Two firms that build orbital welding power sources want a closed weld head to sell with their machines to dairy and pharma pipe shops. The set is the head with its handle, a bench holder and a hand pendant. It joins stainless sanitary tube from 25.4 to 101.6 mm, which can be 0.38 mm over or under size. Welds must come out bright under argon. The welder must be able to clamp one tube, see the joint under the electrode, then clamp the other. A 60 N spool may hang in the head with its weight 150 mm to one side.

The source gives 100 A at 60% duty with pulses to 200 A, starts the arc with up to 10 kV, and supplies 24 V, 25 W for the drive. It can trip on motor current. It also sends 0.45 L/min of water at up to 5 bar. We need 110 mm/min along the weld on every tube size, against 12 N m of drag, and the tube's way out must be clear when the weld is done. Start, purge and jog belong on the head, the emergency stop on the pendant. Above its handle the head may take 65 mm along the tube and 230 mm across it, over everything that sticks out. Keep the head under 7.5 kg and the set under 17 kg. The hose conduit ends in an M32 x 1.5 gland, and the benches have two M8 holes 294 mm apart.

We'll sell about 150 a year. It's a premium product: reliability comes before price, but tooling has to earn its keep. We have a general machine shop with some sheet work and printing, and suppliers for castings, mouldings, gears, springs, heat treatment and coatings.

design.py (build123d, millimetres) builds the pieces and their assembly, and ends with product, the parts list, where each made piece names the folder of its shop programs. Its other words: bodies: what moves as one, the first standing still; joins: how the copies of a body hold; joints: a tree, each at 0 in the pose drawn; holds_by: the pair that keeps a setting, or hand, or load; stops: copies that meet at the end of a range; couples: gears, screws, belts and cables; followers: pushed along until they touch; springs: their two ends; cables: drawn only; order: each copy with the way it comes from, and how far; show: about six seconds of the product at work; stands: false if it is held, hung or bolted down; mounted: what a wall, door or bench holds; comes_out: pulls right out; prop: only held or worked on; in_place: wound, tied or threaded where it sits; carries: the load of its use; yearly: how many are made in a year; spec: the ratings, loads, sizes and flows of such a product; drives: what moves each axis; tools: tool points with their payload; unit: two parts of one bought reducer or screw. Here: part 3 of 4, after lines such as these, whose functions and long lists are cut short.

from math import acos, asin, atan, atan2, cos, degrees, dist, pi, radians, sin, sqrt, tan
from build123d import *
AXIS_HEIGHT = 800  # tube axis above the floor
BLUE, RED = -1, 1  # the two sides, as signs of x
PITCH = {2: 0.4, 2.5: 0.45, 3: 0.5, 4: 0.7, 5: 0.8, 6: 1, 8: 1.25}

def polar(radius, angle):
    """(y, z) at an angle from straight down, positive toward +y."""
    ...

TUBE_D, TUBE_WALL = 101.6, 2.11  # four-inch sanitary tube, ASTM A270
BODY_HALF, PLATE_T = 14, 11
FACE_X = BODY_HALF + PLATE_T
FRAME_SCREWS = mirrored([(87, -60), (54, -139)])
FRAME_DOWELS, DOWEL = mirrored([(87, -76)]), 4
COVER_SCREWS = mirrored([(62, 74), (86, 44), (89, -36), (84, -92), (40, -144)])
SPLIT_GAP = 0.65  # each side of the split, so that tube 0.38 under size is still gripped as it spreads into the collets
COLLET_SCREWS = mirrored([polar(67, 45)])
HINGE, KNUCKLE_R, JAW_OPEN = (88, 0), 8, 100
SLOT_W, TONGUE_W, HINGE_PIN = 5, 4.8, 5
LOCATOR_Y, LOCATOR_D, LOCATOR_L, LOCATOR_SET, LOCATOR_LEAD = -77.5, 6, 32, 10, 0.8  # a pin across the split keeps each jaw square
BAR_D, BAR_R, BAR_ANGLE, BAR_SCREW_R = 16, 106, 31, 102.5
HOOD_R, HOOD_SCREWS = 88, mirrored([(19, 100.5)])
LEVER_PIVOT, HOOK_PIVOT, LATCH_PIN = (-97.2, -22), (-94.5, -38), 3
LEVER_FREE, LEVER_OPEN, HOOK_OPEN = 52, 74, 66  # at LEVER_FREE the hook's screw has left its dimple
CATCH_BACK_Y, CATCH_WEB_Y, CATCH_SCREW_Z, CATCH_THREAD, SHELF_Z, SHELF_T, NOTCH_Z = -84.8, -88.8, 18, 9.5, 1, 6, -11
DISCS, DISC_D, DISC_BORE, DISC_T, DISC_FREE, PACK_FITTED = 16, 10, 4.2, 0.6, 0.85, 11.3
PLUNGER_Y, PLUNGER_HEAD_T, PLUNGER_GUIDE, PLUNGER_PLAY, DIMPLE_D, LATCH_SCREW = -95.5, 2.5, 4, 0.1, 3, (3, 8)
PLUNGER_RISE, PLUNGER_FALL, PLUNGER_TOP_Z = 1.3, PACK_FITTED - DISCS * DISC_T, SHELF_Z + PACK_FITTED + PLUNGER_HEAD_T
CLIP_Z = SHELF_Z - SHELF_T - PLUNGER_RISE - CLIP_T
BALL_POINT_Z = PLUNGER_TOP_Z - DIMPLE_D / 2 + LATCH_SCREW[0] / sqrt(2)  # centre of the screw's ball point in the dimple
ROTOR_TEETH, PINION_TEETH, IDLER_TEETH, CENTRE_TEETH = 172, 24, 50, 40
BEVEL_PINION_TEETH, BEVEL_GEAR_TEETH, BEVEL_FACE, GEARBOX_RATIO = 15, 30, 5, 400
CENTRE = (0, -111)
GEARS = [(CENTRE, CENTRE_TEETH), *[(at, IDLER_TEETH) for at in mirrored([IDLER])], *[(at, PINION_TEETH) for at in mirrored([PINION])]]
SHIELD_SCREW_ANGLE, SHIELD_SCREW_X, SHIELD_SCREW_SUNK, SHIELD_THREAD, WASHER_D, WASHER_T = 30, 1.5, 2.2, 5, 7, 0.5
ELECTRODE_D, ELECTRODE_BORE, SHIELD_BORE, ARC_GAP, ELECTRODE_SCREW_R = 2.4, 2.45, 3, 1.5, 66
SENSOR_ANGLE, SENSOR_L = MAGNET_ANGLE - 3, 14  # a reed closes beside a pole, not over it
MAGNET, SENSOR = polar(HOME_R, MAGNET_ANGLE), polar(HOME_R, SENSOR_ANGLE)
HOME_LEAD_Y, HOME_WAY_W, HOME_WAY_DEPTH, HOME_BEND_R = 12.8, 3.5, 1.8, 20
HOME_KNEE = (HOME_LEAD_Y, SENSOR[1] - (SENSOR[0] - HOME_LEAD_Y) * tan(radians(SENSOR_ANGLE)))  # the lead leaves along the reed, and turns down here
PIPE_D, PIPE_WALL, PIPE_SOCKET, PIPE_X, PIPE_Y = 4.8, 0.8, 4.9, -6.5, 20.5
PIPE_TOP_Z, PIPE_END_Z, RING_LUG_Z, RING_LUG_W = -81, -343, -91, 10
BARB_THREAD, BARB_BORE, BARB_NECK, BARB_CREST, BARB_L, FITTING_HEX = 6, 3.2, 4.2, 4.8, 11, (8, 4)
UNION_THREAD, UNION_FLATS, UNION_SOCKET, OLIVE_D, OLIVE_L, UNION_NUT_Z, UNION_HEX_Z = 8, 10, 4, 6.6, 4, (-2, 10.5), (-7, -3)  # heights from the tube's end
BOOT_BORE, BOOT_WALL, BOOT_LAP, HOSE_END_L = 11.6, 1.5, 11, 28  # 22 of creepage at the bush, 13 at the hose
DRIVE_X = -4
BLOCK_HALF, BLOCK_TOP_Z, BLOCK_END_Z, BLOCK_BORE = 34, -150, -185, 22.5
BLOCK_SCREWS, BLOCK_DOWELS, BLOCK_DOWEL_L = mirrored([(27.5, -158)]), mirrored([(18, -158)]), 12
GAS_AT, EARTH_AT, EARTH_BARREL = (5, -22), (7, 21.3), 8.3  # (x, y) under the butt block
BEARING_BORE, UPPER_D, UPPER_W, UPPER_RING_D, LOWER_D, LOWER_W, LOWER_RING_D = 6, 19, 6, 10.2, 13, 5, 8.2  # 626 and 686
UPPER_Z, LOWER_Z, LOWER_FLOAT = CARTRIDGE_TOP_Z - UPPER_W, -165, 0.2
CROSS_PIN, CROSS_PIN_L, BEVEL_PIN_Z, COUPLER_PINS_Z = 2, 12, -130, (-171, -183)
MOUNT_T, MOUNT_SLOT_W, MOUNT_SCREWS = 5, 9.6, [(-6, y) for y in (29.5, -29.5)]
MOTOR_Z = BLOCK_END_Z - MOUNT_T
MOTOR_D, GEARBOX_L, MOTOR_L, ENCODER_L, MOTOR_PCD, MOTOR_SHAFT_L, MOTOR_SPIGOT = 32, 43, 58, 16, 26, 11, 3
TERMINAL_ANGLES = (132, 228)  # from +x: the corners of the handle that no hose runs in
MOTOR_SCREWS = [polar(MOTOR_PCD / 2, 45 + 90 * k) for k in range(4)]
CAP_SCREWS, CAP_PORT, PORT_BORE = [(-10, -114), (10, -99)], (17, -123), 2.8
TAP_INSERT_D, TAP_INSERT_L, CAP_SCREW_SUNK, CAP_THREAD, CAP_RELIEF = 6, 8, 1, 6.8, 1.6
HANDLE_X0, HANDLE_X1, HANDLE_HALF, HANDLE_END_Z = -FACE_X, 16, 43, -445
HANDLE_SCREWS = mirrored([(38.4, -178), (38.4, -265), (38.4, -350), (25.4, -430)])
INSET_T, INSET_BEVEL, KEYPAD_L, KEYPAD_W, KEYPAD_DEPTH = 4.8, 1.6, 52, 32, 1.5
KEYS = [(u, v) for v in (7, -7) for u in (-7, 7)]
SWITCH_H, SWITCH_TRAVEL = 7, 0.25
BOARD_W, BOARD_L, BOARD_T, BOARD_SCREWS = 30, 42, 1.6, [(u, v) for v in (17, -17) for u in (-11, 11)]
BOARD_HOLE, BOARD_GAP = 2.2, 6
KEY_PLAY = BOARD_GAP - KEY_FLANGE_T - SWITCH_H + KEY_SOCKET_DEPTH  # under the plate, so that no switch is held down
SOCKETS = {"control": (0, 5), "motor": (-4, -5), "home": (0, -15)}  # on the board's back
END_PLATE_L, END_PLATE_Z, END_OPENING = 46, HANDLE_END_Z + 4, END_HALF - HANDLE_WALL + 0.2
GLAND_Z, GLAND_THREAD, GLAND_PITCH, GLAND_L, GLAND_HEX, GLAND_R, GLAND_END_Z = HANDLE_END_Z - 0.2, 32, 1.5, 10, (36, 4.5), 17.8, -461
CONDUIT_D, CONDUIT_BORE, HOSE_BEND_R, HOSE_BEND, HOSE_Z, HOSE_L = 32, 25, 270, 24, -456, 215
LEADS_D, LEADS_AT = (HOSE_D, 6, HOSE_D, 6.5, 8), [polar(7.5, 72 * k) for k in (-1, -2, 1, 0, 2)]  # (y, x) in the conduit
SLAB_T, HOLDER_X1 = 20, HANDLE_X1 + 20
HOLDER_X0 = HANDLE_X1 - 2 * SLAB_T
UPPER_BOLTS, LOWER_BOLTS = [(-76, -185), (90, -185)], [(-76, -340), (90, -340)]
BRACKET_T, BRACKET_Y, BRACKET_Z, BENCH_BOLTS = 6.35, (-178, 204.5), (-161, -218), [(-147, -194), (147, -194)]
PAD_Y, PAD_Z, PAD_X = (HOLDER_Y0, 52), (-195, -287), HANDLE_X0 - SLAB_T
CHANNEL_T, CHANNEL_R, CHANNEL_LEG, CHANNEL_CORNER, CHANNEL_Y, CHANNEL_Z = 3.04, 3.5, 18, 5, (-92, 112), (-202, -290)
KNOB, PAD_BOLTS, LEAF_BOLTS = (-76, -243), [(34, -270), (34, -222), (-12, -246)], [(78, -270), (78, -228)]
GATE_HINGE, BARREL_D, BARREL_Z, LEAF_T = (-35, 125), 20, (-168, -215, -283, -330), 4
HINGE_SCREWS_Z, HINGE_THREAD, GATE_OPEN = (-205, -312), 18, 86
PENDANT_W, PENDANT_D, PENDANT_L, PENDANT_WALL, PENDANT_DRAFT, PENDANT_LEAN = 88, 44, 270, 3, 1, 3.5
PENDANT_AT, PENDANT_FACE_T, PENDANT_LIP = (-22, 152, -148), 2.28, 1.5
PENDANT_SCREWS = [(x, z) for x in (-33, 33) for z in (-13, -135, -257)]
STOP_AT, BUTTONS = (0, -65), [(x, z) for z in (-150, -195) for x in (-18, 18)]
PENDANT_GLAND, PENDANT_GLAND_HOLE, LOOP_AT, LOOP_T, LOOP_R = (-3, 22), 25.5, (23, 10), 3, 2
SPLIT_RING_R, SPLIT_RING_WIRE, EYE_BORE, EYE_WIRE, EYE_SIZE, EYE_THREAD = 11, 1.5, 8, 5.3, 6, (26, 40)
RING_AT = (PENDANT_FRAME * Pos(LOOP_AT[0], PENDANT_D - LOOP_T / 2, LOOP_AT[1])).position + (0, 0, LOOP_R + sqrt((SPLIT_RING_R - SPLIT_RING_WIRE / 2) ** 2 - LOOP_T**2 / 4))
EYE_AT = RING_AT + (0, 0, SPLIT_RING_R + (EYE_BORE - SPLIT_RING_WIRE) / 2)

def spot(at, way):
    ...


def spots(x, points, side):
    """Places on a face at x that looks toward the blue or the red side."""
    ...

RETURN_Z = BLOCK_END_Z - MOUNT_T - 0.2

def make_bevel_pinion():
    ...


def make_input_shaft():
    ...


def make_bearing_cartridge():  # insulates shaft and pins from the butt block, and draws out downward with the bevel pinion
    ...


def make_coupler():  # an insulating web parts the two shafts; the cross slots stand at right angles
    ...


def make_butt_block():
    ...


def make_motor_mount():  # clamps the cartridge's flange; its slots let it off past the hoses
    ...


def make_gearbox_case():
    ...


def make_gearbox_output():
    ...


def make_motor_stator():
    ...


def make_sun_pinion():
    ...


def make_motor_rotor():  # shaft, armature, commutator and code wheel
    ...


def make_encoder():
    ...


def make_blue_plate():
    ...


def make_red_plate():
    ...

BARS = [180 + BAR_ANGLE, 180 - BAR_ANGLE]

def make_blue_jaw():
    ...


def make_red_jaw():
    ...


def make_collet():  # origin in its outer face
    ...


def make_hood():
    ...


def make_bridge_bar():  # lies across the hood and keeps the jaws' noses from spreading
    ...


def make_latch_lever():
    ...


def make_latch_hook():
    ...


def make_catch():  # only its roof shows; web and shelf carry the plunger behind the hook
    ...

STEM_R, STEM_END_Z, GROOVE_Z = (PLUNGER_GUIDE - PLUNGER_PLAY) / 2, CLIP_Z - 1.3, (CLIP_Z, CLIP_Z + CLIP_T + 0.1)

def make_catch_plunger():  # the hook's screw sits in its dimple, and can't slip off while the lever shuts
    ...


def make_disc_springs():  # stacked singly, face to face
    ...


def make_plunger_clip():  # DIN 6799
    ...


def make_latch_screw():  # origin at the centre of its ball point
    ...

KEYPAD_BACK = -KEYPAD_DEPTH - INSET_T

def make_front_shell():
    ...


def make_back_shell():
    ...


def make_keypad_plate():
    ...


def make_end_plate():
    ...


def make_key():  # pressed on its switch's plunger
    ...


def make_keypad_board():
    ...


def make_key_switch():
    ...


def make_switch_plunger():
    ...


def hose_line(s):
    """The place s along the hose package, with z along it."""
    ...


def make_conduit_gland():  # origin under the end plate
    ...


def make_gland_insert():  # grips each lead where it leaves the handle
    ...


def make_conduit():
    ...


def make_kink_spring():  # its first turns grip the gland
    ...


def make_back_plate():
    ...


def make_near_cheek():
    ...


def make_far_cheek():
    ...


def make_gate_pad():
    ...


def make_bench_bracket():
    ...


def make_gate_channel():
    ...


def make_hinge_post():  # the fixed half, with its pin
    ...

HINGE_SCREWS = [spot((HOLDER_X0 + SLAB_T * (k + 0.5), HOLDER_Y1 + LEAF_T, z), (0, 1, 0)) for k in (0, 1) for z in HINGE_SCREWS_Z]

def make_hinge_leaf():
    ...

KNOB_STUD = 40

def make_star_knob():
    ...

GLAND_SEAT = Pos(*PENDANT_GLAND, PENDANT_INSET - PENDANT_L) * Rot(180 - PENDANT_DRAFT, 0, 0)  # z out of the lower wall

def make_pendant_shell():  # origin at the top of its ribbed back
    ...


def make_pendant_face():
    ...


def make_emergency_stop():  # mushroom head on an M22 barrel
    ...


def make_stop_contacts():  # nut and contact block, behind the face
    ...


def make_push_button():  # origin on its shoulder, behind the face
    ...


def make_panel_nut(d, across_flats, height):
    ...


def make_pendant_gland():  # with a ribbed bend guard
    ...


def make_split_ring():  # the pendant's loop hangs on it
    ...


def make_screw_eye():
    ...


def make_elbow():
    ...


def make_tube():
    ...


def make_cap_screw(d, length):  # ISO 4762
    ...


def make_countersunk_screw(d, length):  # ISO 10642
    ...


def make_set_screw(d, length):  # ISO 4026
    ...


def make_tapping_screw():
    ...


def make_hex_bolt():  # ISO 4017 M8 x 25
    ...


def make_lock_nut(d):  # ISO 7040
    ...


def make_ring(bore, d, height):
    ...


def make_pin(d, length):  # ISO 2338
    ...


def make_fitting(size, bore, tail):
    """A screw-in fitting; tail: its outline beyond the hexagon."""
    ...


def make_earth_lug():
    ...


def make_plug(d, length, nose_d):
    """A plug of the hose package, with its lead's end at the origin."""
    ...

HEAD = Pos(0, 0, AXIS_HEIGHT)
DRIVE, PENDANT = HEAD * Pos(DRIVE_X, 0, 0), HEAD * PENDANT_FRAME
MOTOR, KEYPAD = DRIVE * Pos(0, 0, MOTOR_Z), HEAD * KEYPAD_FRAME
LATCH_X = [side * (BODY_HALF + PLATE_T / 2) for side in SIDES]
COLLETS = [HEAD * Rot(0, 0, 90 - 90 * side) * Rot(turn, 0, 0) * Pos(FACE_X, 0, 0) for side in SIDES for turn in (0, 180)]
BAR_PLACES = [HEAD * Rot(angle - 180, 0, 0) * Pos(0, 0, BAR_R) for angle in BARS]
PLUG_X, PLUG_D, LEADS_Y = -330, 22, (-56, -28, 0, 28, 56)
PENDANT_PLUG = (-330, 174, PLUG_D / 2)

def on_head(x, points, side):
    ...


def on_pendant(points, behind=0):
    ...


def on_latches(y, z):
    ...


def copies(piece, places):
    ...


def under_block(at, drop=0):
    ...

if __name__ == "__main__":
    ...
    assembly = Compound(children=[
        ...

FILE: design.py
        DRIVE * Pos(0, *CENTRE) * Rot(0, 0, 180) * make_bevel_pinion(),  # Bevel pinion-1
        DRIVE * make_input_shaft(),  # Input shaft-1
        DRIVE * make_bearing_cartridge(),  # Bearing cartridge-1
        DRIVE * Pos(0, 0, UPPER_Z) * make_ring(UPPER_RING_D + 0.2, UPPER_D, UPPER_W),  # Upper outer ring-1
        DRIVE * Pos(0, 0, UPPER_Z) * make_ring(BEARING_BORE, UPPER_RING_D, UPPER_W),  # Upper inner ring-1
        DRIVE * Pos(0, 0, LOWER_Z) * make_ring(LOWER_RING_D + 0.2, LOWER_D, LOWER_W),  # Bearing outer ring-1
        DRIVE * Pos(0, 0, LOWER_Z) * make_ring(BEARING_BORE, LOWER_RING_D, LOWER_W),  # Bearing inner ring-1
        *copies(make_pin(CROSS_PIN, CROSS_PIN_L), [DRIVE * Pos(0, 0, z) * Rot(0, 0, turn) * Rot(90, 0, 0) * Pos(0, 0, -CROSS_PIN_L / 2) for z, turn in zip((BEVEL_PIN_Z, *COUPLER_PINS_Z), (0, 0, 90))]),  # Cross pin
        DRIVE * make_coupler(),  # Coupler-1
        HEAD * make_butt_block(),  # Butt block-1
        *copies(make_pin(DOWEL, BLOCK_DOWEL_L), on_head(BODY_HALF - BLOCK_DOWEL_L / 2, BLOCK_DOWELS, RED)),  # Block dowel
        MOTOR * make_gearbox_case(),  # Gearbox case-1
        MOTOR * make_gearbox_output(),  # Gearbox output-1
        MOTOR * Pos(0, 0, -GEARBOX_L) * make_motor_stator(),  # Motor stator-1
        MOTOR * Pos(0, 0, -GEARBOX_L) * make_motor_rotor(),  # Motor rotor-1
        MOTOR * Pos(0, 0, 3.5 - GEARBOX_L) * make_sun_pinion(),  # Sun pinion-1
        MOTOR * Pos(0, 0, -GEARBOX_L - MOTOR_L) * make_encoder(),  # Encoder-1
        HEAD * make_motor_mount(),  # Motor mount-1
        *copies(make_countersunk_screw(3, 10), [DRIVE * Pos(*at, BLOCK_END_Z - 0.2) for at in MOTOR_SCREWS]),  # Motor screw
        *copies(make_cap_screw(3, 12), [under_block(at, MOUNT_T) for at in MOUNT_SCREWS]),  # Mount screw
        under_block(GAS_AT) * make_fitting(5, 2.5, [(2, 4), (2, 9), (2.6, 9), (1.8, 14)]),  # Gas barb-1
        under_block(EARTH_AT) * make_earth_lug(),  # Earth lug-1
        under_block(EARTH_AT, 1) * make_ring(5.1, 9.2, 1.2),  # Earth washer-1
        under_block(EARTH_AT, 2.2) * make_cap_screw(5, 10),  # Earth screw-1
        *copies(make_ring(5, TAP_INSERT_D, -TAP_INSERT_L), on_head(-FACE_X, [CAP_PORT], BLUE)),  # Tap insert
        *copies(make_fitting(5, 2.5, [(3.6, 4), (3.6, 6)]), on_head(-FACE_X, [CAP_PORT], BLUE)),  # Gas tap
        *copies(make_ring(2.5, 7, 3), on_head(-FACE_X - 6, [CAP_PORT], BLUE)),  # Gas tap ring
        *copies(make_countersunk_screw(3, 16), on_head(CAP_SCREW_SUNK - FACE_X, CAP_SCREWS, BLUE)),  # Gear cap screw
        *copies(make_countersunk_screw(3, 20), on_head(FACE_X, HOOD_SCREWS, RED)),  # Screw M3x20
        *copies(make_countersunk_screw(3, 16), on_head(BODY_HALF - 0.3, COVER_SCREWS, RED)),  # Cover screw
        *copies(make_pin(DOWEL, 40), on_head(-20, FRAME_DOWELS, RED)),  # Frame dowel
        HEAD * make_blue_plate(),  # Blue plate-1
        HEAD * make_red_plate(),  # Red plate-1
        *copies(make_cap_screw(4, 45), on_head(4.2 - FACE_X, FRAME_SCREWS, BLUE)),  # Frame screw
        *copies(make_cap_screw(4, 16), on_head(FACE_X - 4.2, BLOCK_SCREWS, RED)),  # Block screw
        HEAD * make_blue_jaw(),  # Blue jaw-1
        HEAD * make_red_jaw(),  # Red jaw-1
        *copies(make_pin(HINGE_PIN, 10), [on_head(x - 5, [HINGE], RED)[0] for x in LATCH_X]),  # Hinge pin
        *copies(make_pin(LOCATOR_D, LOCATOR_L), on_latches(LOCATOR_Y, SPLIT_GAP + LOCATOR_SET - LOCATOR_L)),  # Locating pin
        *copies(make_collet(), COLLETS),  # Collet
        *copies(make_countersunk_screw(3, 10), [collet * place for collet in COLLETS for place in spots(0, COLLET_SCREWS, RED)]),  # Collet screw
        HEAD * make_hood(),  # Hood-1
        *copies(make_set_screw(5, 10), on_head(-BODY_HALF - 9.8, HOOD_SCREWS, BLUE)),  # Hood guide screw
        *copies(make_bridge_bar(), BAR_PLACES),  # Bridge bar
        *copies(make_countersunk_screw(3, 10), on_head(FACE_X, [polar(BAR_SCREW_R, angle) for angle in BARS], RED)),  # Bar screw
        *copies(make_latch_lever(), on_latches(0, 0)),  # Latch lever
        *copies(make_latch_hook(), on_latches(0, 0)),  # Latch hook
        *copies(make_catch(), on_latches(0, 0)),  # Catch
        *copies(make_pin(LATCH_PIN, 10), [place for x in LATCH_X for place in on_head(x - 5, [LEVER_PIVOT, HOOK_PIVOT], RED)]),  # Latch pin
        *copies(make_latch_screw(), on_latches(PLUNGER_Y, BALL_POINT_Z)),  # Latch screw
        *copies(make_countersunk_screw(4, 12), [place * Rot(90, 0, 0) for place in on_latches(CATCH_WEB_Y, CATCH_SCREW_Z)]),  # Catch screw
        *copies(make_catch_plunger(), on_latches(PLUNGER_Y, 0)),  # Catch plunger
        *copies(make_disc_springs(), on_latches(PLUNGER_Y, SHELF_Z)),  # Disc springs
        *copies(make_plunger_clip(), [place * Rot(0, 0, 90) for place in on_latches(PLUNGER_Y, CLIP_Z)]),  # Plunger clip
        HEAD * make_front_shell(),  # Front shell-1
        HEAD * make_back_shell(),  # Back shell-1
        *copies(make_countersunk_screw(4, 20), on_head(HANDLE_X0, BLOCK_SCREWS, BLUE)),  # Tongue screw
        *copies(make_cap_screw(3, 20), on_head(HANDLE_X1 - 7, HANDLE_SCREWS, RED)),  # Shell screw
        KEYPAD * Pos(0, 0, -KEYPAD_DEPTH) * make_keypad_plate(),  # Keypad plate-1
        *copies(make_key(), [KEYPAD * Pos(*at, KEYPAD_BACK - KEY_PLAY) for at in KEYS]),  # Key
        KEYPAD * Pos(0, 0, KEYPAD_BACK - BOARD_GAP - BOARD_T) * make_keypad_board(),  # Keypad board-1
        *copies(make_key_switch(), [KEYPAD * Pos(*at, KEYPAD_BACK - BOARD_GAP) for at in KEYS]),  # Key switch
        *copies(make_switch_plunger(), [KEYPAD * Pos(*at, KEYPAD_BACK - BOARD_GAP) for at in KEYS]),  # Switch plunger
        *copies(make_ring(BOARD_HOLE, 4, BOARD_GAP), [KEYPAD * Pos(*at, KEYPAD_BACK - BOARD_GAP) for at in BOARD_SCREWS]),  # Board spacer
        *copies(make_cap_screw(2, 12), [KEYPAD * Pos(*at, KEYPAD_BACK - BOARD_GAP - BOARD_T) * Rot(180, 0, 0) for at in BOARD_SCREWS]),  # Board screw
        DRIVE * Pos(0, 0, END_PLATE_Z + INSET_T) * make_end_plate(),  # End plate-1
        DRIVE * Pos(0, 0, GLAND_Z) * make_conduit_gland(),  # Conduit gland-1
        DRIVE * Pos(0, 0, GLAND_Z) * make_gland_insert(),  # Gland insert-1
        HEAD * make_conduit(),  # Conduit-1
        HEAD * make_kink_spring(),  # Kink spring-1
        *copies(make_plug(PLUG_D, 60, 10), [spot((PLUG_X, y, PLUG_D / 2), (-1, 0, 0)) for y in LEADS_Y[::2]]),  # Power plug
        spot((PLUG_X, LEADS_Y[1], 7), (-1, 0, 0)) * make_plug(14, 30, 6),  # Gas plug-1
        *copies(make_plug(PLUG_D, 45, 18), [spot(at, (-1, 0, 0)) for at in ((PLUG_X, LEADS_Y[3], PLUG_D / 2), PENDANT_PLUG)]),  # Control plug
        HEAD * make_back_plate(),  # Back plate-1

        *copies(make_near_cheek(), [HEAD * Pos(HOLDER_X0 + k * SLAB_T, 0, 0) for k in (0, 1)]),  # Near cheek
        *copies(make_far_cheek(), [HEAD * Pos(HOLDER_X0 + k * SLAB_T, 0, 0) for k in (0, 1)]),  # Far cheek
        HEAD * make_bench_bracket(),  # Bench bracket-1
        *copies(make_countersunk_screw(8, 80), on_head(HOLDER_X1 + BRACKET_T, UPPER_BOLTS, RED)),  # Upper bolt
        *copies(make_countersunk_screw(8, 75), on_head(HOLDER_X1, LOWER_BOLTS, RED)),  # Lower bolt
        *copies(make_ring(8.4, 16, 1.6), [*on_head(HOLDER_X0, UPPER_BOLTS + LOWER_BOLTS, BLUE), *on_head(HOLDER_X1, BENCH_BOLTS, BLUE)]),  # Washer M8
        *copies(make_lock_nut(8), on_head(HOLDER_X0 - 1.6, UPPER_BOLTS + LOWER_BOLTS, BLUE)),  # Lock nut M8
        *copies(make_hex_bolt(), on_head(HOLDER_X1 - 1.6, BENCH_BOLTS, BLUE)),  # Bench bolt
        HEAD * make_gate_pad(),  # Gate pad-1
        HEAD * make_gate_channel(),  # Gate channel-1
        HEAD * make_hinge_post(),  # Hinge post-1
        HEAD * make_hinge_leaf(),  # Hinge leaf-1
        *copies(make_cap_screw(6, 20), [HEAD * place for place in HINGE_SCREWS]),  # Hinge screw
        *copies(make_cap_screw(5, 25), on_head(HANDLE_X0 - 6, PAD_BOLTS, RED)),  # Pad bolt
        *copies(make_cap_screw(5, 16), on_head(PAD_X + LEAF_T, LEAF_BOLTS, RED)),  # Leaf bolt
        *copies(make_lock_nut(5), on_head(PAD_X - CHANNEL_T, PAD_BOLTS + LEAF_BOLTS, BLUE)),  # Lock nut M5
        *copies(make_star_knob(), on_head(PAD_X - CHANNEL_T, [KNOB], BLUE)),  # Star knob
        PENDANT * make_pendant_shell(),  # Pendant shell-1
        PENDANT * make_pendant_face(),  # Pendant face-1
        *copies(make_tapping_screw(), on_pendant(PENDANT_SCREWS)),  # Pendant screw
        *copies(make_emergency_stop(), on_pendant([STOP_AT])),  # Emergency stop
        *copies(make_stop_contacts(), on_pendant([STOP_AT], PENDANT_FACE_T)),  # Stop contacts
        *copies(make_push_button(), on_pendant(BUTTONS, PENDANT_FACE_T)),  # Push button
        *copies(make_panel_nut(7, 10, 2), on_pendant(BUTTONS)),  # Button nut
        PENDANT * GLAND_SEAT * Pos(0, 0, -PENDANT_WALL) * Rot(180, 0, 0) * make_panel_nut(25, 30, 5),  # Gland nut-1
        PENDANT * GLAND_SEAT * make_pendant_gland(),  # Pendant gland-1
        HEAD * Pos(RING_AT) * make_split_ring(),  # Split ring-1
        HEAD * Pos(EYE_AT) * make_screw_eye(),  # Screw eye-1
        *copies(make_panel_nut(EYE_SIZE, 10, 5.2), on_head(HOLDER_X1, [(EYE_AT.Y, EYE_AT.Z)], BLUE)),  # Eye nut
        HEAD * make_elbow(),  # Elbow-1
        HEAD * make_tube(),  # Tube-1
    ])


# ---------------------------------------------------------------- product

def at(x, y, z):
    return [x, y, z + AXIS_HEIGHT]


def named(piece, *numbers):
    return [f"{piece}-{n}" for n in numbers]


def every(piece, count):
    return named(piece, *range(1, count + 1))


def made(name, material, finish):
    return {name: {"folder": name.lower().replace(" ", "_"), "material": material, "finish": finish}}


def thread(male, d, pitch, start, end):
    return {"male": male, "d": d, "pitch": pitch, "from": list(start), "to": list(end)}


def hinge(name, on, moves, point, axis, **more):
    return {"name": name, "type": "hinge", "on": on, "moves": moves, "at": at(*point), "axis": list(axis), **more}


def put(names, way=None, travel=None):
    return {"put": [names] if isinstance(names, str) else names, **({"from": list(way), "travel": travel} if way else {})}


def group(name, steps, way, travel):
    return [{"group": name, "steps": steps}, put("@" + name, way, travel)]


def way_point(frame, point, direction):
    """A cable's point and direction, given in a frame."""
    place = frame * Pos(*point)
    return ["frame", list(place.position), list((place * Pos(*direction)).position - place.position)]


def cable(d, finish, *through):
    return {"d": d, "finish": finish, "through": list(through)}


def down(x, y, z):
    return way_point(HEAD, (x, y, z), (0, 0, -1))


def to_plug(k, plug_z=PLUG_D / 2):
    """From the handle's end through the conduit to the plug of lead k."""
    dy, dx = LEADS_AT[k]
    inside = [way_point(HEAD * hose_line(s).location, (dy, dx, 0), (0, 0, 1)) for s in (0, 40, 80, 115, HOSE_L + 10)]
    return [down(DRIVE_X + dx, dy, GLAND_Z + GLAND_L + 2), *inside, way_point(Pos(), (PLUG_X, LEADS_Y[k], plug_z), (-1, 0, 0))]


def on_board(socket, aside=0, way=1):
    u, v = SOCKETS[socket]
    return way_point(KEYPAD, (u + aside, v, KEYPAD_BACK - BOARD_GAP - BOARD_T - 6), (0, 0, way))


def from_terminal(angle, radius, drop=0):
    """A motor lead's point: it leaves its terminal outward, and then runs down."""
    return way_point(DRIVE * Rot(0, 0, angle), (radius, 0, MOTOR_END_Z + 4 - drop), MINUS_Z if drop else X)


def from_sensor():
    """The home sensor's lead, along its way in the cover."""
    x, leg = BODY_HALF - HOME_WAY_DEPTH / 2, HOME_BEND_R * tan(radians(90 - SENSOR_ANGLE) / 2)
    slant = [way_point(HEAD * Pos(x, *place) * Rot(SENSOR_ANGLE, 0, 0), (0, along, 0), MINUS_Y) for place, along in ((SENSOR, -SENSOR_L / 2), (HOME_KNEE, leg))]
    return [*slant, down(x, HOME_LEAD_Y, HOME_KNEE[1] - leg), down(x, HOME_LEAD_Y, BLOCK_TOP_Z)]


def on_dimple(lever):
    """Both latches with their levers lifted, and their hooks leaning in so that each screw stays over its dimple."""
    arm, strap = dist(LEVER_PIVOT, HOOK_PIVOT), dist(HOOK_PIVOT, (PLUNGER_Y, BALL_POINT_Z))
    start = asin((HOOK_PIVOT[0] - LEVER_PIVOT[0]) / arm)
    shut, lifted = [degrees(asin((PLUNGER_Y - LEVER_PIVOT[0] - arm * sin(start - radians(angle))) / strap)) for angle in (0, lever)]
    return {f"{colour} {link}": round(angle, 1) for colour in COLOURS for link, angle in (("lever", lever), ("hook", lever + shut - lifted))}


def unlatched(*colours):
    return {f"{colour} {link}": angle for colour in colours for link, angle in (("lever", LEVER_FREE), ("hook", HOOK_OPEN))}


ALUMINIUM, STAINLESS, HARD_STEEL, LAMINATE, ACETAL, BRASS = "aluminium 6061-T6", "stainless steel 303", "stainless steel 420", "phenolic laminate", "acetal (POM)", "brass C360"
SHAFT_STEEL, WATER_HOSE = "alloy steel 42CrMo4", "braided silicone hose 4 x 7, 10 bar"
POWER_HOSE = "water-cooled power hose 7 mm, 200 A, with crimped compression tail M8 x 1"
BLUE_FINISH, RED_FINISH, BODY_FINISH, GREY_FINISH, WHITE_FINISH = "#1c4a82 anodised aluminium", "#c9352c anodised aluminium", "#38362f plastic", "#6d6c69 anodised aluminium", "#ecebe6 plastic"
GEARBOX, DC_MOTOR = "planetary gearbox 32 mm, 400:1, 4.5 N m, shaft cross-drilled", "DC motor 32 mm, 24 V 25 W, 5500 rpm"
BEVELS, HOSE_PACKAGE = "induction-hardened bevel gear, module 1, bore and hub finished to order", "corrugated conduit 32 mm with lead-gripping gland M32 x 1.5 and kink spring"
TACTILE, GATE_BUTT, TAP = "tactile switch 6 x 6 x 7, 12 V 50 mA, 1.6 N", "bolt-on barrel hinge 20 x 160", "self-sealing push-in gas fitting M5 for 4 mm hose"
X, MINUS_X, Y, MINUS_Y, Z, MINUS_Z = (1, 0, 0), (-1, 0, 0), (0, 1, 0), (0, -1, 0), (0, 0, 1), (0, 0, -1)
GEAR_BODIES = ["centre gear", "far idler", "near idler", "far pinion", "near pinion"]
GEAR_COPIES = ["Centre gear-1", "Idler-1", "Idler-2", "Pinion-1", "Pinion-2"]
COLOURS, KEY_NAMES = ("blue", "red"), ("purge key", "start-stop key", "jog back key", "jog on key")
KEYPAD_OUT = way_point(KEYPAD, (0, 0, 0), Z)[2]
KEYPAD_IN = [-c for c in KEYPAD_OUT]
GLAND_OUT = way_point(PENDANT * GLAND_SEAT, (0, 0, 0), Z)[2]
MOTOR_END_Z = MOTOR_Z - GEARBOX_L - MOTOR_L
ORBIT_RPM = 5500 / (GEARBOX_RATIO * BEVEL_GEAR_TEETH / BEVEL_PINION_TEETH * ROTOR_TEETH / CENTRE_TEETH)
KNOB_OUT = 360 * (KNOB_STUD - SLAB_T - CHANNEL_T + 2) / PITCH[8]


def clamp_steps(n, outward):
    """Pins one jaw and its latch to a side plate."""
    return [put(f"Hinge pin-{n}", outward, 15), put(f"Latch lever-{n}", MINUS_Y, 25), put(f"Latch pin-{2 * n - 1}", outward, 15),
            {"group": f"hook {n}", "steps": [put(f"Latch hook-{n}"), put(f"Latch screw-{n}", Z, 10)]},
            {"put": [f"@hook {n}"], "path": [[0, 0, DIMPLE_D / 2], [0, -25, 0]]}, put(f"Latch pin-{2 * n}", outward, 15)]


def jaw_steps(n, name, outward):
    return [put(name), put(f"Locating pin-{n}", MINUS_Z, 15), put(f"Collet-{2 * n}", outward, 15), put(named("Collet screw", 4 * n - 1, 4 * n), outward, 15),
            put(f"Catch-{n}", MINUS_Y, 20), put(f"Catch screw-{n}", MINUS_Y, 25),
            {"group": f"plunger {n}", "steps": [put(f"Catch plunger-{n}"), put(f"Disc springs-{n}", MINUS_Z, 25)]},
            {"put": [f"@plunger {n}"], "path": [[0, 0, SHELF_Z - STEM_END_Z + 0.5], [0, -20, 0]]}, put(f"Plunger clip-{n}", MINUS_Y, 12)]


def on_jaw(n):
    return [f"Collet-{2 * n}", *named("Collet screw", 4 * n - 1, 4 * n), *[f"{piece}-{n}" for piece in ("Locating pin", "Catch", "Catch screw", "Disc springs")]]


product = {
    "name": "Enclosed orbital TIG weld head for 101.6 mm tube, in its bench holder",
    "yearly": 150,
    "pieces": {
        **made("Housing", LAMINATE, BODY_FINISH), **made("Cover", LAMINATE, BODY_FINISH), **made("Hood", LAMINATE, BODY_FINISH),
        **made("Gear cap", ACETAL, "#5f5e60 plastic"), **made("Guide race", LAMINATE, "brown plastic"),
        **made("Ball spring", "stainless steel 304", "stainless steel"),
        **made("Contact ring", BRASS, "brass"), **made("Ring lid", "brass C260", "brass"), **made("Coolant tube", "copper", "copper"),
        **made("Tube sleeve", "PTFE", "white plastic"), **made("Rotor", BRASS, "nickel"),
        **made("Centre gear", HARD_STEEL, "stainless steel"), **made("Idler", HARD_STEEL, "stainless steel"), **made("Pinion", HARD_STEEL, "stainless steel"),
        **made("Gear bush", "phosphor bronze", "bronze"), **made("Input shaft", SHAFT_STEEL, "blackened steel"),
        **made("Bearing cartridge", LAMINATE, "brown plastic"), **made("Coupler", LAMINATE, "brown plastic"), **made("Butt block", BRASS, "brass"),
        **made("Motor mount", ALUMINIUM, "aluminium"),
        **made("Blue plate", ALUMINIUM, BLUE_FINISH), **made("Red plate", ALUMINIUM, RED_FINISH),
        **made("Blue jaw", ALUMINIUM, BLUE_FINISH), **made("Red jaw", ALUMINIUM, RED_FINISH), **made("Collet", ALUMINIUM, "aluminium"),
        **made("Bridge bar", STAINLESS, "polished stainless steel"), **made("Latch lever", STAINLESS, "stainless steel"),
        **made("Latch hook", HARD_STEEL, "stainless steel"), **made("Catch", STAINLESS, "stainless steel"), **made("Catch plunger", HARD_STEEL, "stainless steel"),
        **made("Front shell", ALUMINIUM, GREY_FINISH), **made("Back shell", ALUMINIUM, GREY_FINISH), **made("End plate", ALUMINIUM, "aluminium"),
        **made("Keypad plate", ACETAL, "light grey plastic"), **made("Key", ACETAL, "black plastic"), **made("Keypad board", "FR4", "green"),
        **made("Back plate", ACETAL, WHITE_FINISH), **made("Near cheek", ACETAL, WHITE_FINISH), **made("Far cheek", ACETAL, WHITE_FINISH), **made("Gate pad", ACETAL, WHITE_FINISH),
        **made("Bench bracket", "stainless steel 304", "stainless steel"), **made("Gate channel", "stainless steel 304", "stainless steel"),
        **made("Pendant shell", "ABS", "black plastic"), **made("Pendant face", "aluminium 5052-H32", "black anodised aluminium"),
        "Seal cord": {"bought": "FKM O-ring cord 1.5 mm", "material": "rubber FKM", "finish": "black rubber", "grams": 1},
        "Ball": {"bought": "PEEK ball 4 mm", "finish": "beige plastic", "grams": 0.05},
        **{name: {"bought": f"PEEK countersunk screw M2.5 x {length}", "finish": "beige plastic", "grams": 0.1, "threads": [thread(True, 2.5, PITCH[2.5], (0, 0, -1.55), (0, 0, -length))]}
           for name, length in (("Race screw", 10), ("Ring screw", 6))},
        "Arc shield": {"bought": "alumina ceramic tube segment 124 x 116 x 26, drilled to order, 1600 C", "finish": "white ceramic", "grams": 45},
        "Union nut": {"bought": "brass compression nut M8 x 1 for 4.8 mm tube", "material": BRASS, "finish": "brass", "grams": 4,
                      "threads": [thread(False, UNION_THREAD, 1, (0, 0, UNION_NUT_Z[0]), (0, 0, UNION_SOCKET + 2))]},
        "Union olive": {"bought": "brass compression olive for 4.8 mm tube", "material": "brass C260", "finish": "brass", "grams": 0.5},
        "Hose tail": {"bought": POWER_HOSE, "material": BRASS, "finish": "brass", "grams": 5, "threads": [thread(True, UNION_THREAD, 1, (0, 0, UNION_SOCKET), (0, 0, UNION_HEX_Z[1]))]},
        "Power hose": {"bought": POWER_HOSE, "material": "silicone", "finish": "red rubber", "grams": 1},
        "Hose ferrule": {"bought": POWER_HOSE, "material": "brass C260", "finish": "brass", "grams": 2},
        "Ferrule boot": {"bought": "silicone insulating boot for 7 mm hose, 20 kV", "material": "silicone", "finish": "red rubber", "grams": 3.5},
        "Boot bush": {"bought": "silicone tube 7 x 12, 11 long", "material": "silicone", "finish": "red rubber", "grams": 1},
        "Ring nipple": {"bought": "brass solder-in hose nipple 4.8 mm for 4 mm bore", "material": BRASS, "finish": "brass", "grams": 1.6},
        "Link hose": {"bought": WATER_HOSE + ", 53 long", "material": "silicone", "finish": "blue rubber", "grams": 1.6},
        "Return hose": {"bought": WATER_HOSE, "material": "silicone", "finish": "blue rubber", "grams": 1},
        "Water barb": {"bought": "brass hose barb M6 for 4 mm bore, with thread seal", "material": BRASS, "finish": "brass", "grams": 3,
                       "threads": [thread(True, BARB_THREAD, PITCH[BARB_THREAD], (0, 0, 0), (0, 0, -4.5))]},
        "Hose clip": {"bought": "stepless hose clip 7 mm", "material": "stainless steel 304", "finish": "stainless steel", "grams": 0.6},
        "Disc springs": {"bought": f"stack of {DISCS} disc springs {DISC_D} x {DISC_BORE} x {DISC_T}, DIN 2093, free length {DISCS * DISC_FREE:.1f} mm, 170 N/mm",
                         "material": "stainless spring steel 301", "finish": "stainless steel", "grams": 5},
        "Plunger clip": {"bought": "DIN6799 3.2"},
        "Cross pin": {"bought": "hardened dowel pin 2 m6 x 12, DIN 6325", "material": "bearing steel 100Cr6", "finish": "steel", "grams": 0.3},
        "Latch screw": {"bought": "hardened ball-point set screw M3 x 8 with nylon locking patch", "finish": "stainless steel", "grams": 0.2,
                        "threads": [thread(True, LATCH_SCREW[0], PITCH[LATCH_SCREW[0]], (0, 0, LATCH_SCREW[1] - LATCH_SCREW[0] / 2), (0, 0, 0))]},
        "Tap insert": {"bought": "INSERT M5x8"},
        "Electrode": {"bought": "2% ceriated tungsten electrode 2.4 mm", "finish": "dark grey steel"},
        "Home magnet": {"bought": "MAGNET 3x4"},
        "Home sensor": {"bought": "reed sensor 14 x 5 x 3, 10 W, with two-core lead", "finish": "black plastic", "grams": 1},
        "Bevel gear": {"bought": BEVELS + ", 30 teeth", "material": "steel C45", "finish": "steel", "grams": 22},
        "Bevel pinion": {"bought": BEVELS + ", 15 teeth", "material": "steel C45", "finish": "steel", "grams": 8},
        "Upper outer ring": {"bought": "BEARING 626"}, "Upper inner ring": {"bought": "BEARING 626"},
        "Bearing outer ring": {"bought": "BEARING 686"}, "Bearing inner ring": {"bought": "BEARING 686"},
        "Gearbox case": {"bought": GEARBOX, "finish": "steel", "grams": 130,
                         "threads": [*[thread(False, 3, 0.5, (*place, 0), (*place, -7)) for place in MOTOR_SCREWS], thread(False, 26, 0.5, (0, 0, -GEARBOX_L), (0, 0, 4 - GEARBOX_L))]},
        "Gearbox output": {"bought": GEARBOX, "finish": "steel", "grams": 95},
        "Sun pinion": {"bought": GEARBOX, "finish": "steel", "grams": 1},
        "Motor stator": {"bought": DC_MOTOR, "finish": "black steel", "grams": 170, "threads": [thread(True, 26, 0.5, (0, 0, 0), (0, 0, MOTOR_SPIGOT))]},
        "Motor rotor": {"bought": DC_MOTOR, "finish": "copper", "grams": 60},
        "Encoder": {"bought": "optical encoder, 500 lines, 5 V, with RS-422 line driver", "finish": "black plastic", "grams": 12},
        "Gas barb": {"bought": "brass hose barb M5 for 4 mm bore", "finish": "brass", "grams": 3, "threads": [thread(True, 5, 0.8, (0, 0, 0), (0, 0, -4.5))]},
        "Gas tap": {"bought": TAP, "finish": "nickel", "grams": 3, "threads": [thread(True, 5, 0.8, (0, 0, 0), (0, 0, -4.5))]},
        "Gas tap ring": {"bought": TAP, "finish": "#2f7fe0 plastic", "grams": 0.2},
        "Earth lug": {"bought": "copper ring lug 10 mm2, M5, bent at right angles", "material": "copper", "finish": "tin", "grams": 5},
        "Earth washer": {"bought": "split spring washer M5, DIN 127", "material": "spring steel", "finish": "zinc steel", "grams": 0.4},
        "Key switch": {"bought": TACTILE, "finish": "black plastic", "grams": 0.25}, "Switch plunger": {"bought": TACTILE, "finish": "black plastic", "grams": 0.05},
        "Board spacer": {"bought": "nylon spacer 2.2 x 4 x 6", "material": "PA6", "finish": "white plastic", "grams": 0.1},
        "Conduit gland": {"bought": HOSE_PACKAGE, "finish": "black plastic", "grams": 14, "threads": [thread(True, GLAND_THREAD, GLAND_PITCH, (0, 0, 0), (0, 0, GLAND_L))]},
        "Gland insert": {"bought": HOSE_PACKAGE, "material": "rubber NBR", "finish": "black rubber", "grams": 4},
        "Conduit": {"bought": HOSE_PACKAGE, "material": "PVC", "finish": "#8d97a3 plastic", "grams": 60},
        "Kink spring": {"bought": HOSE_PACKAGE, "finish": "polished stainless steel", "grams": 60},
        "Power plug": {"bought": "push-in weld current and coolant coupling 200 A", "finish": "brass", "grams": 70},
        "Gas plug": {"bought": "latching gas coupling", "finish": "nickel", "grams": 20},
        "Control plug": {"bought": "keyed 12-pin circular plug 5 A", "finish": "black plastic", "grams": 35},
        "Hinge post": {"bought": GATE_BUTT, "material": "mild steel S235", "finish": "zinc steel", "grams": 470},
        "Hinge leaf": {"bought": GATE_BUTT, "material": "mild steel S235", "finish": "zinc steel", "grams": 240},
        "Star knob": {"bought": "star knob 63 mm with M8 x 40 stud", "finish": "#1d6f52 plastic", "grams": 70, "threads": [thread(True, 8, 1.25, (0, 0, 0), (0, 0, -KNOB_STUD))]},
        "Emergency stop": {"bought": "emergency stop mushroom head, 22 mm", "finish": "red plastic", "grams": 30, "threads": [thread(True, 22, 1, (0, 0, 0), (0, 0, -11))]},
        "Stop contacts": {"bought": "switch block with a break contact, 24 V 6 A", "finish": "black plastic", "grams": 22, "threads": [thread(False, 22, 1, (0, 0, 0), (0, 0, -9))]},
        "Push button": {"bought": "panel push button 7 mm, 24 V 0.5 A", "finish": "black plastic", "grams": 3, "threads": [thread(True, 7, 0.75, (0, 0, 0), (0, 0, 6))]},
        "Button nut": {"bought": "panel nut M7 x 0.75", "finish": "nickel", "grams": 0.7, "threads": [thread(False, 7, 0.75, (0, 0, 0), (0, 0, 2))]},
        "Pendant gland": {"bought": "cable gland M25 x 1.5 with bend guard", "finish": "black plastic", "grams": 45, "threads": [thread(True, 25, 1.5, (0, 0, 0), (0, 0, -9))]},
        "Gland nut": {"bought": "lock nut M25 x 1.5, polyamide", "finish": "black plastic", "grams": 2, "threads": [thread(False, 25, 1.5, (0, 0, 0), (0, 0, 5))]},
        "Screw eye": {"bought": "screw eye M6 x 30", "finish": "zinc steel", "grams": 13, "threads": [thread(True, EYE_SIZE, PITCH[EYE_SIZE], *[(x, 0, 0) for x in EYE_THREAD])]},
        "Split ring": {"bought": "split key ring 24 mm", "finish": "nickel", "grams": 1},
        "Elbow": {"bought": "sanitary elbow 101.6 x 2.11 with union", "prop": True, "material": "stainless steel 316", "finish": "polished stainless steel", "grams": 2600},
        "Tube": {"bought": "sanitary tube 101.6 x 2.11 with elbow and union", "prop": True, "material": "stainless steel 316", "finish": "polished stainless steel", "grams": 3200},
        **{name: {"bought": size, "finish": "zinc steel" if "nut" in name else "stainless steel"} for name, size in {
            "Electrode screw": "ISO4026 M3x4", "Gear pin": "ISO2338 6x24", "Motor screw": "ISO10642 M3x10", "Mount screw": "ISO4762 M3x12", "Earth screw": "ISO4762 M5x10",
            "Screw M3x20": "ISO10642 M3x20", "Cover screw": "ISO10642 M3x16", "Frame dowel": "ISO2338 4x40", "Frame screw": "ISO4762 M4x45", "Block screw": "ISO4762 M4x16",
            "Hinge pin": "ISO2338 5x10", "Collet screw": "ISO10642 M3x10", "Hood guide screw": "ISO4026 M5x10", "Bar screw": "ISO10642 M3x10", "Latch pin": "ISO2338 3x10",
            "Shield screw": "ISO7380 M3x6", "Shield washer": "ISO7089 M3", "Locating pin": "ISO2338 6x32", "Gear cap screw": "ISO10642 M3x16", "Block dowel": "ISO2338 4x12",
            "Catch screw": "ISO10642 M4x12", "Tongue screw": "ISO10642 M4x20", "Shell screw": "ISO4762 M3x20", "Board screw": "ISO4762 M2x12",
            "Upper bolt": "ISO10642 M8x80", "Lower bolt": "ISO10642 M8x75", "Washer M8": "ISO7089 M8", "Lock nut M8": "ISO7040 M8", "Bench bolt": "ISO4017 M8x25",
            "Hinge screw": "ISO4762 M6x20", "Pad bolt": "ISO4762 M5x25", "Leaf bolt": "ISO4762 M5x16", "Lock nut M5": "ISO7040 M5", "Eye nut": "ISO4032 M6", "Pendant screw": "TAPPING 2.9x9.5"}.items()},
    },
    "bodies": {
        "frame": ["Housing-1"],
        "rotor": ["Rotor-1", "Arc shield-1", "Electrode-1", "Electrode screw-1", "Home magnet-1", *every("Shield screw", 2), *every("Shield washer", 2)],
        **{body: [gear, f"Gear bush-{n}"] + ["Bevel gear-1"] * (n == 1) for n, (body, gear) in enumerate(zip(GEAR_BODIES, GEAR_COPIES), 1)},
        "input shaft": ["Input shaft-1", "Bevel pinion-1", "Upper inner ring-1", "Bearing inner ring-1", *every("Cross pin", 3), "Coupler-1", "Gearbox output-1"],
        "motor": ["Motor rotor-1", "Sun pinion-1"],
        "blue jaw": ["Blue jaw-1", *on_jaw(1), *every("Hood guide screw", 2)],
        "red jaw": ["Red jaw-1", *on_jaw(2), "Hood-1", *every("Screw M3x20", 2), *every("Bridge bar", 2), *every("Bar screw", 2)],
        **{f"{colour} plunger": [f"Catch plunger-{n}", f"Plunger clip-{n}"] for n, colour in enumerate(COLOURS, 1)},
        **{f"{colour} lever": [f"Latch lever-{n}", f"Latch pin-{2 * n}"] for n, colour in enumerate(COLOURS, 1)},
        **{f"{colour} hook": [f"Latch hook-{n}", f"Latch screw-{n}"] for n, colour in enumerate(COLOURS, 1)},
        "gate": ["Gate channel-1", "Gate pad-1", "Hinge leaf-1", *every("Pad bolt", 3), *every("Leaf bolt", 2), *every("Lock nut M5", 5)],
        "knob": ["Star knob-1"],
        **{key: [f"Key-{n}", f"Switch plunger-{n}"] for n, key in enumerate(KEY_NAMES, 1)},
    },
    "joins": [
        *[[piece, "Contact ring-1", "solder"] for piece in ("Ring lid-1", "Coolant tube-1", "Ring nipple-1")],  # silver-brazed in one heat, the lid on a foil; the face is skimmed after
        ["Union olive-1", "Coolant tube-1", "crimp"],  # its nut swages it on; the hose comes off at the thread
        ["Boot bush-1", "Tube sleeve-1", "press"], ["Ferrule boot-1", "Boot bush-1", "press"], ["Ferrule boot-1", "Power hose-1", "press"],
        *[join for n, (hose, tail) in enumerate((("Link hose-1", "Ring nipple-1"), ("Link hose-1", "Water barb-1"), ("Return hose-1", "Water barb-2")), 1)
          for join in ([hose, tail, "press"], [f"Hose clip-{n}", hose, "clamp"])],
        ["Tap insert-1", "Gear cap-1", "press"],  # its knurl is melted in
        *[[pin, "Housing-1", "press"] for pin in every("Gear pin", 5) + every("Frame dowel", 2)],
        *[[f"Gear bush-{n}", gear, "press"] for n, gear in enumerate(["Bevel gear-1", *GEAR_COPIES[1:]], 1)], ["Bevel gear-1", "Centre gear-1", "press"],
        ["Sun pinion-1", "Motor rotor-1", "press"], ["Encoder-1", "Motor stator-1", "press"],
        ["Home magnet-1", "Rotor-1", "glue"], ["Home sensor-1", "Cover-1", "glue"],
        ["Upper outer ring-1", "Bearing cartridge-1", "press"], ["Bearing outer ring-1", "Bearing cartridge-1", "glue"],
        *[[ring, "Input shaft-1", "press"] for ring in ("Upper inner ring-1", "Bearing inner ring-1")],
        *[[dowel, "Butt block-1", "press"] for dowel in every("Block dowel", 2)], ["Locating pin-1", "Blue jaw-1", "press"], ["Locating pin-2", "Red jaw-1", "press"],
        ["Cross pin-1", "Input shaft-1", "press"], ["Cross pin-1", "Bevel pinion-1", "press"], ["Cross pin-2", "Input shaft-1", "press"], ["Cross pin-3", "Gearbox output-1", "press"],
        *[[pin, plate, "press"] for n, plate in ((1, "Blue plate-1"), (2, "Red plate-1")) for pin in (f"Hinge pin-{n}", f"Latch pin-{2 * n - 1}")],
        *[[f"Latch pin-{2 * n}", f"Latch lever-{n}", "press"] for n in (1, 2)],
        *[[switch, "Keypad board-1", "solder"] for switch in every("Key switch", 4)], *[[key, plunger, "press"] for key, plunger in zip(every("Key", 4), every("Switch plunger", 4))],
        *[[screw, "Blue jaw-1", "glue"] for screw in every("Hood guide screw", 2)],  # set 0.1 clear of the hood, and kept by thread locker
        ["Red plate-1", "Back plate-1", "rests"],  # the head stands on the holder, and the gate's pad presses its handle in
        ["Split ring-1", "Pendant shell-1", "linked"], ["Split ring-1", "Screw eye-1", "linked"],
        ["Elbow-1", "Tube-1", "weld"],  # only tacked, as the head is about to weld this seam
    ],
    "joints": [
        hinge("orbit", "frame", "rotor", (0, 0, 0), X),
        *[hinge(body, "frame", body, (0, *place), X) for body, (place, _) in zip(GEAR_BODIES, GEARS)],
        hinge("input shaft", "frame", "input shaft", (DRIVE_X, 0, BLOCK_TOP_Z), Z),
        hinge("motor", "frame", "motor", (DRIVE_X, 0, MOTOR_END_Z), Z),
        *[hinge(f"{colour} lever", "frame", f"{colour} lever", (x, *LEVER_PIVOT), MINUS_X, range=[0, LEVER_OPEN], after={f"{colour} hook": HOOK_OPEN}, holds_by="hand") for colour, x in zip(COLOURS, LATCH_X)],
        *[hinge(f"{colour} hook", f"{colour} lever", f"{colour} hook", (x, *HOOK_PIVOT), X, range=[0, HOOK_OPEN], holds_by="hand") for colour, x in zip(COLOURS, LATCH_X)],
        hinge("red jaw", "frame", "red jaw", (LATCH_X[1], *HINGE), MINUS_X, range=[0, JAW_OPEN], after=unlatched("red"), holds_by=["Latch screw-2", "Catch plunger-2"]),
        hinge("blue jaw", "frame", "blue jaw", (LATCH_X[0], *HINGE), MINUS_X, range=[0, JAW_OPEN], after={**unlatched(*COLOURS), "red jaw": JAW_OPEN}, holds_by=["Latch screw-1", "Catch plunger-1"]),
        *[{"name": f"{colour} plunger", "type": "slide", "on": f"{colour} jaw", "moves": f"{colour} plunger", "at": at(x, PLUNGER_Y, SHELF_Z), "axis": list(Z),
           "range": [-PLUNGER_FALL, PLUNGER_RISE]} for colour, x in zip(COLOURS, LATCH_X)],
        # The gate's range ends at the hanging pendant, which a hand would move aside
        hinge("gate", "frame", "gate", (*GATE_HINGE, KNOB[1]), MINUS_Z, range=[0, GATE_OPEN], after={"knob": KNOB_OUT}, holds_by=["Star knob-1", "Gate channel-1"]),
        {"name": "knob", "type": "screw", "on": "frame", "moves": "knob", "at": at(PAD_X, *KNOB), "axis": list(MINUS_X), "pitch": PITCH[8], "range": [0, KNOB_OUT], "comes_out": True},
        *[{"name": key, "type": "slide", "on": "frame", "moves": key, "at": way_point(KEYPAD, (*place, KEYPAD_BACK), Z)[1], "axis": KEYPAD_IN, "range": [0, SWITCH_TRAVEL],
           "holds_by": [f"Key switch-{n}", f"Switch plunger-{n}"]} for n, (key, place) in enumerate(zip(KEY_NAMES, KEYS), 1)],  # the switch's own dome returns it
    ],
    "stops": [
        *[{"joint": f"{colour} jaw", "at": JAW_OPEN, "between": [f"{colour.title()} jaw-1", f"{colour.title()} plate-1"]} for colour in COLOURS],
        *[{"joint": f"{colour} lever", "at": 0, "between": [f"Latch lever-{n}", f"{colour.title()} plate-1"]} for n, colour in enumerate(COLOURS, 1)],
    ],
    "followers": [{"joint": f"{colour} plunger", "between": [f"Catch plunger-{n}", f"Latch screw-{n}"], "toward": 1} for n, colour in enumerate(COLOURS, 1)],
    "springs": [{"copy": f"Disc springs-{n}", "from": [f"{colour} jaw", at(x, PLUNGER_Y, SHELF_Z)], "to": [f"{colour} plunger", at(x, PLUNGER_Y, SHELF_Z + PACK_FITTED)]}
                for n, (colour, x) in enumerate(zip(COLOURS, LATCH_X), 1)],
    "couples": [
        {"follows": "far pinion", "drive": "orbit", "ratio": -ROTOR_TEETH / PINION_TEETH, "between": ["Pinion-1", "Rotor-1"]},
        {"follows": "far idler", "drive": "far pinion", "ratio": -PINION_TEETH / IDLER_TEETH, "between": ["Idler-1", "Pinion-1"]},
        {"follows": "centre gear", "drive": "far idler", "ratio": -IDLER_TEETH / CENTRE_TEETH, "between": ["Centre gear-1", "Idler-1"]},
        {"follows": "near idler", "drive": "centre gear", "ratio": -CENTRE_TEETH / IDLER_TEETH, "between": ["Idler-2", "Centre gear-1"]},
        {"follows": "near pinion", "drive": "near idler", "ratio": -IDLER_TEETH / PINION_TEETH, "between": ["Pinion-2", "Idler-2"]},
        {"follows": "input shaft", "drive": "centre gear", "ratio": BEVEL_GEAR_TEETH / BEVEL_PINION_TEETH, "between": ["Bevel pinion-1", "Bevel gear-1"]},
        {"follows": "motor", "drive": "input shaft", "ratio": GEARBOX_RATIO, "between": ["Sun pinion-1", "Gearbox output-1"], "unit": True},
    ],
    "drives": [{"joint": "orbit", "by": ["Motor stator-1", "Motor rotor-1"], "rated": 12, "peak": 25, "speed": round(6 * ORBIT_RPM, 1), "brake": False}],
    "tools": [{"on": "Electrode-1", "at": at(0, 0, -TUBE_D / 2 - ARC_GAP), "payload_kg": 0}],
    # Supplies, all from the power source, which has their fuses and the coolant's flow switch, and is left out:
    #   weld current, 100 A at 60% duty with pulses to 200 A, 75 V open circuit, struck by a pulse of up to 10 kV: braid in the coolant hose,
    #     union, far tube, contact ring, rotor and electrode; back through tube, collets, both side plates, butt block and the earth lead
    #   motor, 24 V, limited to 1 A, from the source's H-bridge: control cable, board J1 to J2, motor leads
    #   signals, 5 V 0.1 A: control cable to board J1, where a diode clamps each core; encoder on J2 as two RS-422 pairs, home sensor on J3,
    #     the start-stop key on a core of its own, three keys on a resistor ladder
    #   pendant, 24 V 0.2 A: four buttons, and the emergency stop, whose relay in the source drops the weld contactor and the H-bridge
    # The leads are 8 m long and sheathed to their plugs; only their first length is drawn
    "cables": [
        cable(LEADS_D[0], "blue rubber", down(PIPE_X, -PIPE_Y, RETURN_Z - HOSE_END_L), down(PIPE_X, -PIPE_Y, MOTOR_END_Z - 10), down(-12, -4, -385), *to_plug(0)),  # coolant return
        cable(LEADS_D[1], "black rubber", down(*GAS_AT, BLOCK_END_Z - 14), down(*GAS_AT, MOTOR_END_Z - 10), down(8, -2, -380), *to_plug(1, 7)),  # argon
        cable(LEADS_D[2], "red rubber", down(PIPE_X, PIPE_Y, PIPE_END_Z + UNION_HEX_Z[0] - HOSE_END_L), *to_plug(2)),  # coolant and weld current
        cable(LEADS_D[3], "grey rubber", on_board("control", way=-1), way_point(HEAD, (-5, -1, -389), (0, 0.7, -0.7)), down(-6, 5, -404), *to_plug(3)),  # control cable: 11 cores in pairs, and their shield
        cable(LEADS_D[4], "black rubber", *[down(EARTH_AT[0], EARTH_AT[1] + EARTH_BARREL, z) for z in (BLOCK_END_Z - 15, MOTOR_END_Z)], down(7, 14, -380), *to_plug(4)),  # earth lead, 10 mm2
        *[cable(1.4, finish, from_terminal(angle, MOTOR_D / 2 + 2), from_terminal(angle, MOTOR_D / 2 + 9, 7.5), down(x, -8, -380), on_board("motor", pin))
          for angle, x, pin, finish in zip(TERMINAL_ANGLES, (-18, -16), (-7, -5), ("red rubber", "black rubber"))],  # motor leads
        cable(3.5, "grey rubber", down(DRIVE_X, -8, MOTOR_END_Z - ENCODER_L - 4), down(2, 0, -376), on_board("motor", 6)),  # encoder, 6 cores
        cable(1.4, "grey rubber", *from_sensor(), down(BODY_HALF - 1, HOME_LEAD_Y, MOTOR_END_Z), down(4, 3, -391), on_board("home")),  # home sensor, 2 cores
        cable(15, "black rubber", *[way_point(PENDANT * GLAND_SEAT, (0, 0, z), Z) for z in (-9, 130)],
              way_point(HEAD, (-82, 174, -620), (-0.45, 0, -0.9)), way_point(HEAD, (-178, 174, -755), (-0.7, 0, -0.7)), way_point(Pos(), PENDANT_PLUG, MINUS_X)),  # pendant cable
        *[cable(1.2, "grey rubber", way_point(PENDANT, (PENDANT_GLAND[0] + u, PENDANT_GLAND[1], 9 - PENDANT_L), Z), way_point(PENDANT, (x + u, 8, z - 12), Z),
                way_point(PENDANT, (x + u, PENDANT_D - PENDANT_FACE_T - depth, z), Y))
          for (x, z), depth in [(STOP_AT, 23), *[(button, 14) for button in BUTTONS]] for u in (-2, 2)],  # its cores
    ],
    "order": [
        put("Housing-1"), put(every("Gear pin", 5) + every("Frame dowel", 2), X, 45),
        *group("contact ring", [put("Contact ring-1"), put("Ring lid-1", MINUS_X, 10), put(["Coolant tube-1", "Ring nipple-1"], MINUS_Z, 15), put("Tube sleeve-1", MINUS_Z, 260),
                                put("Link hose-1", MINUS_Z, 15), put("Hose clip-1", MINUS_Z, 60), put("Hose clip-2", MINUS_Z, 15)], X, 40),
        put(every("Ring screw", 2), X, 20), put(every("Seal cord", 2), X, 20),
        *group("butt block", [put("Butt block-1"), put(every("Block dowel", 2), X, 10), put("Water barb-1", Z, 10), put(["Water barb-2", "Gas barb-1"], MINUS_Z, 10)], MINUS_Z, 215),
        *group("rotor", [put("Rotor-1"), put("Arc shield-1", X, 25),
                         *[put(f"Shield {piece}-{n}", (0, *polar(-1, angle)), 12) for n, angle in enumerate((SHIELD_SCREW_ANGLE, -SHIELD_SCREW_ANGLE), 1) for piece in ("washer", "screw")],
                         put("Electrode-1", MINUS_Z, 40), put(["Electrode screw-1", "Home magnet-1"], X, 10)], X, 35),
        *[step for n in (5, 4, 3, 2) for step in group(GEAR_BODIES[n - 1], [put(GEAR_COPIES[n - 1]), put(f"Gear bush-{n}", X, 20)], X, 30)],
        *group("centre gear", [put("Bevel gear-1"), put("Centre gear-1", X, 10), put("Gear bush-1", X, 20)], X, 30),
        *group("cover", [put("Cover-1"), put(every("Ball spring", 8), MINUS_X, 10), put(every("Ball", 8), MINUS_X, 10), put("Guide race-1", MINUS_X, 10),
                         put(every("Race screw", 5), MINUS_X, 14), put("Home sensor-1", X, 10)], X, 30),
        put(every("Cover screw", 10), X, 25),
        put("Red plate-1", X, 20), put(every("Block screw", 2), X, 25), put("Blue plate-1", MINUS_X, 20), put(every("Frame screw", 4), MINUS_X, 55),
        *group("gear cap", [put("Gear cap-1"), put("Tap insert-1", MINUS_X, 12)], MINUS_X, 15),
        put(every("Gear cap screw", 2), MINUS_X, 25), put(["Gas tap-1", "Gas tap ring-1"], MINUS_X, 10),
        put("Earth lug-1", MINUS_Z, 35), put("Earth washer-1", MINUS_Z, 35), put("Earth screw-1", MINUS_Z, 45),

        # Each bearing is pressed on the shaft by its inner ring, from its own end; the drift of the upper one bears on both rings
        *group("spindle", [put("Bearing cartridge-1"), *group("shaft", [put("Input shaft-1"), put(["Bearing outer ring-1", "Bearing inner ring-1"], MINUS_Z, 20), put("Cross pin-2", Y, 15)], MINUS_Z, 70),
                           put(["Upper outer ring-1", "Upper inner ring-1"], Z, 20), put("Bevel pinion-1", Z, 15), put("Cross pin-1", Y, 20)], MINUS_Z, 100),
        put("Coupler-1", MINUS_Z, 60),
        *group("gearmotor", [put(["Motor stator-1", "Motor rotor-1"]), put("Encoder-1", MINUS_Z, 12), put(["Gearbox case-1", "Gearbox output-1", "Sun pinion-1"], Z, 15),
                             put("Cross pin-3", X, 15), put("Motor mount-1", Z, 25), put(every("Motor screw", 4), Z, 30)], MINUS_Z, 50),
        put(every("Mount screw", 2), MINUS_Z, 130), put("Return hose-1", MINUS_Z, 15), put("Hose clip-3", MINUS_Z, 35),
        put("Boot bush-1", MINUS_Z, 30), put("Union nut-1", MINUS_Z, 20), put("Union olive-1", MINUS_Z, 15),
        put(["Hose tail-1", "Power hose-1", "Hose ferrule-1"], MINUS_Z, 15), put("Ferrule boot-1", MINUS_Z, 65),
        put("Front shell-1", MINUS_X, 30), put(every("Tongue screw", 2), MINUS_X, 20),
        *group("keypad", [put("Keypad plate-1"), put(every("Board spacer", 4), KEYPAD_IN, 12),
                          *group("board", [put("Keypad board-1"), *[put([f"Key switch-{n}", f"Switch plunger-{n}"], KEYPAD_OUT, 6) for n in range(1, 5)], put(every("Key", 4), KEYPAD_OUT, 6)], KEYPAD_IN, 15),
                          put(every("Board screw", 4), KEYPAD_IN, 16)], X, 50),
        *group("hose end", [put(["Conduit gland-1", "Gland insert-1", "Conduit-1", "Kink spring-1"]), put("End plate-1", Z, 15)], X, 50),
        put("Back shell-1", X, 30), put(every("Shell screw", 8), X, 35),
        put("Collet-1", MINUS_X, 15), put(named("Collet screw", 1, 2), MINUS_X, 15), put("Collet-3", X, 15), put(named("Collet screw", 5, 6), X, 15),
        *group("spool", [put("Tube-1"), put("Elbow-1", MINUS_X, 20)], Z, 170),
        *group("blue jaw", [*jaw_steps(1, "Blue jaw-1", MINUS_X), put(every("Hood guide screw", 2), MINUS_X, 15)], Z, 100), *clamp_steps(1, MINUS_X),
        *group("red jaw", [*jaw_steps(2, "Red jaw-1", X), put("Hood-1", MINUS_X, 10), put(every("Screw M3x20", 2), X, 25)], Z, 130), *clamp_steps(2, X),
        *[put(f"Bridge bar-{n}", (0, *polar(1, angle)), 20) for n, angle in enumerate(BARS, 1)], put(every("Bar screw", 2), X, 15),
        *group("holder", [put("Back plate-1"), put(["Near cheek-2", "Far cheek-2"], MINUS_X, 10), put(["Near cheek-1", "Far cheek-1"], MINUS_X, 10), put("Bench bracket-1", X, 10),
                          put(every("Upper bolt", 2) + every("Lower bolt", 2), X, 90), put(every("Washer M8", 6), MINUS_X, 20), put(every("Lock nut M8", 4), MINUS_X, 20),
                          put(every("Bench bolt", 2), MINUS_X, 35)], X, 90),
        *group("gate", [put("Gate channel-1"), put("Gate pad-1", X, 10), put(["Hinge post-1", "Hinge leaf-1"], X, 30), put(every("Pad bolt", 3), X, 35),
                        put(every("Leaf bolt", 2), X, 25), put(every("Lock nut M5", 5), MINUS_X, 20)], Y, 260),
        put(every("Hinge screw", 4), Y, 25), put("Star knob-1", MINUS_X, 60),
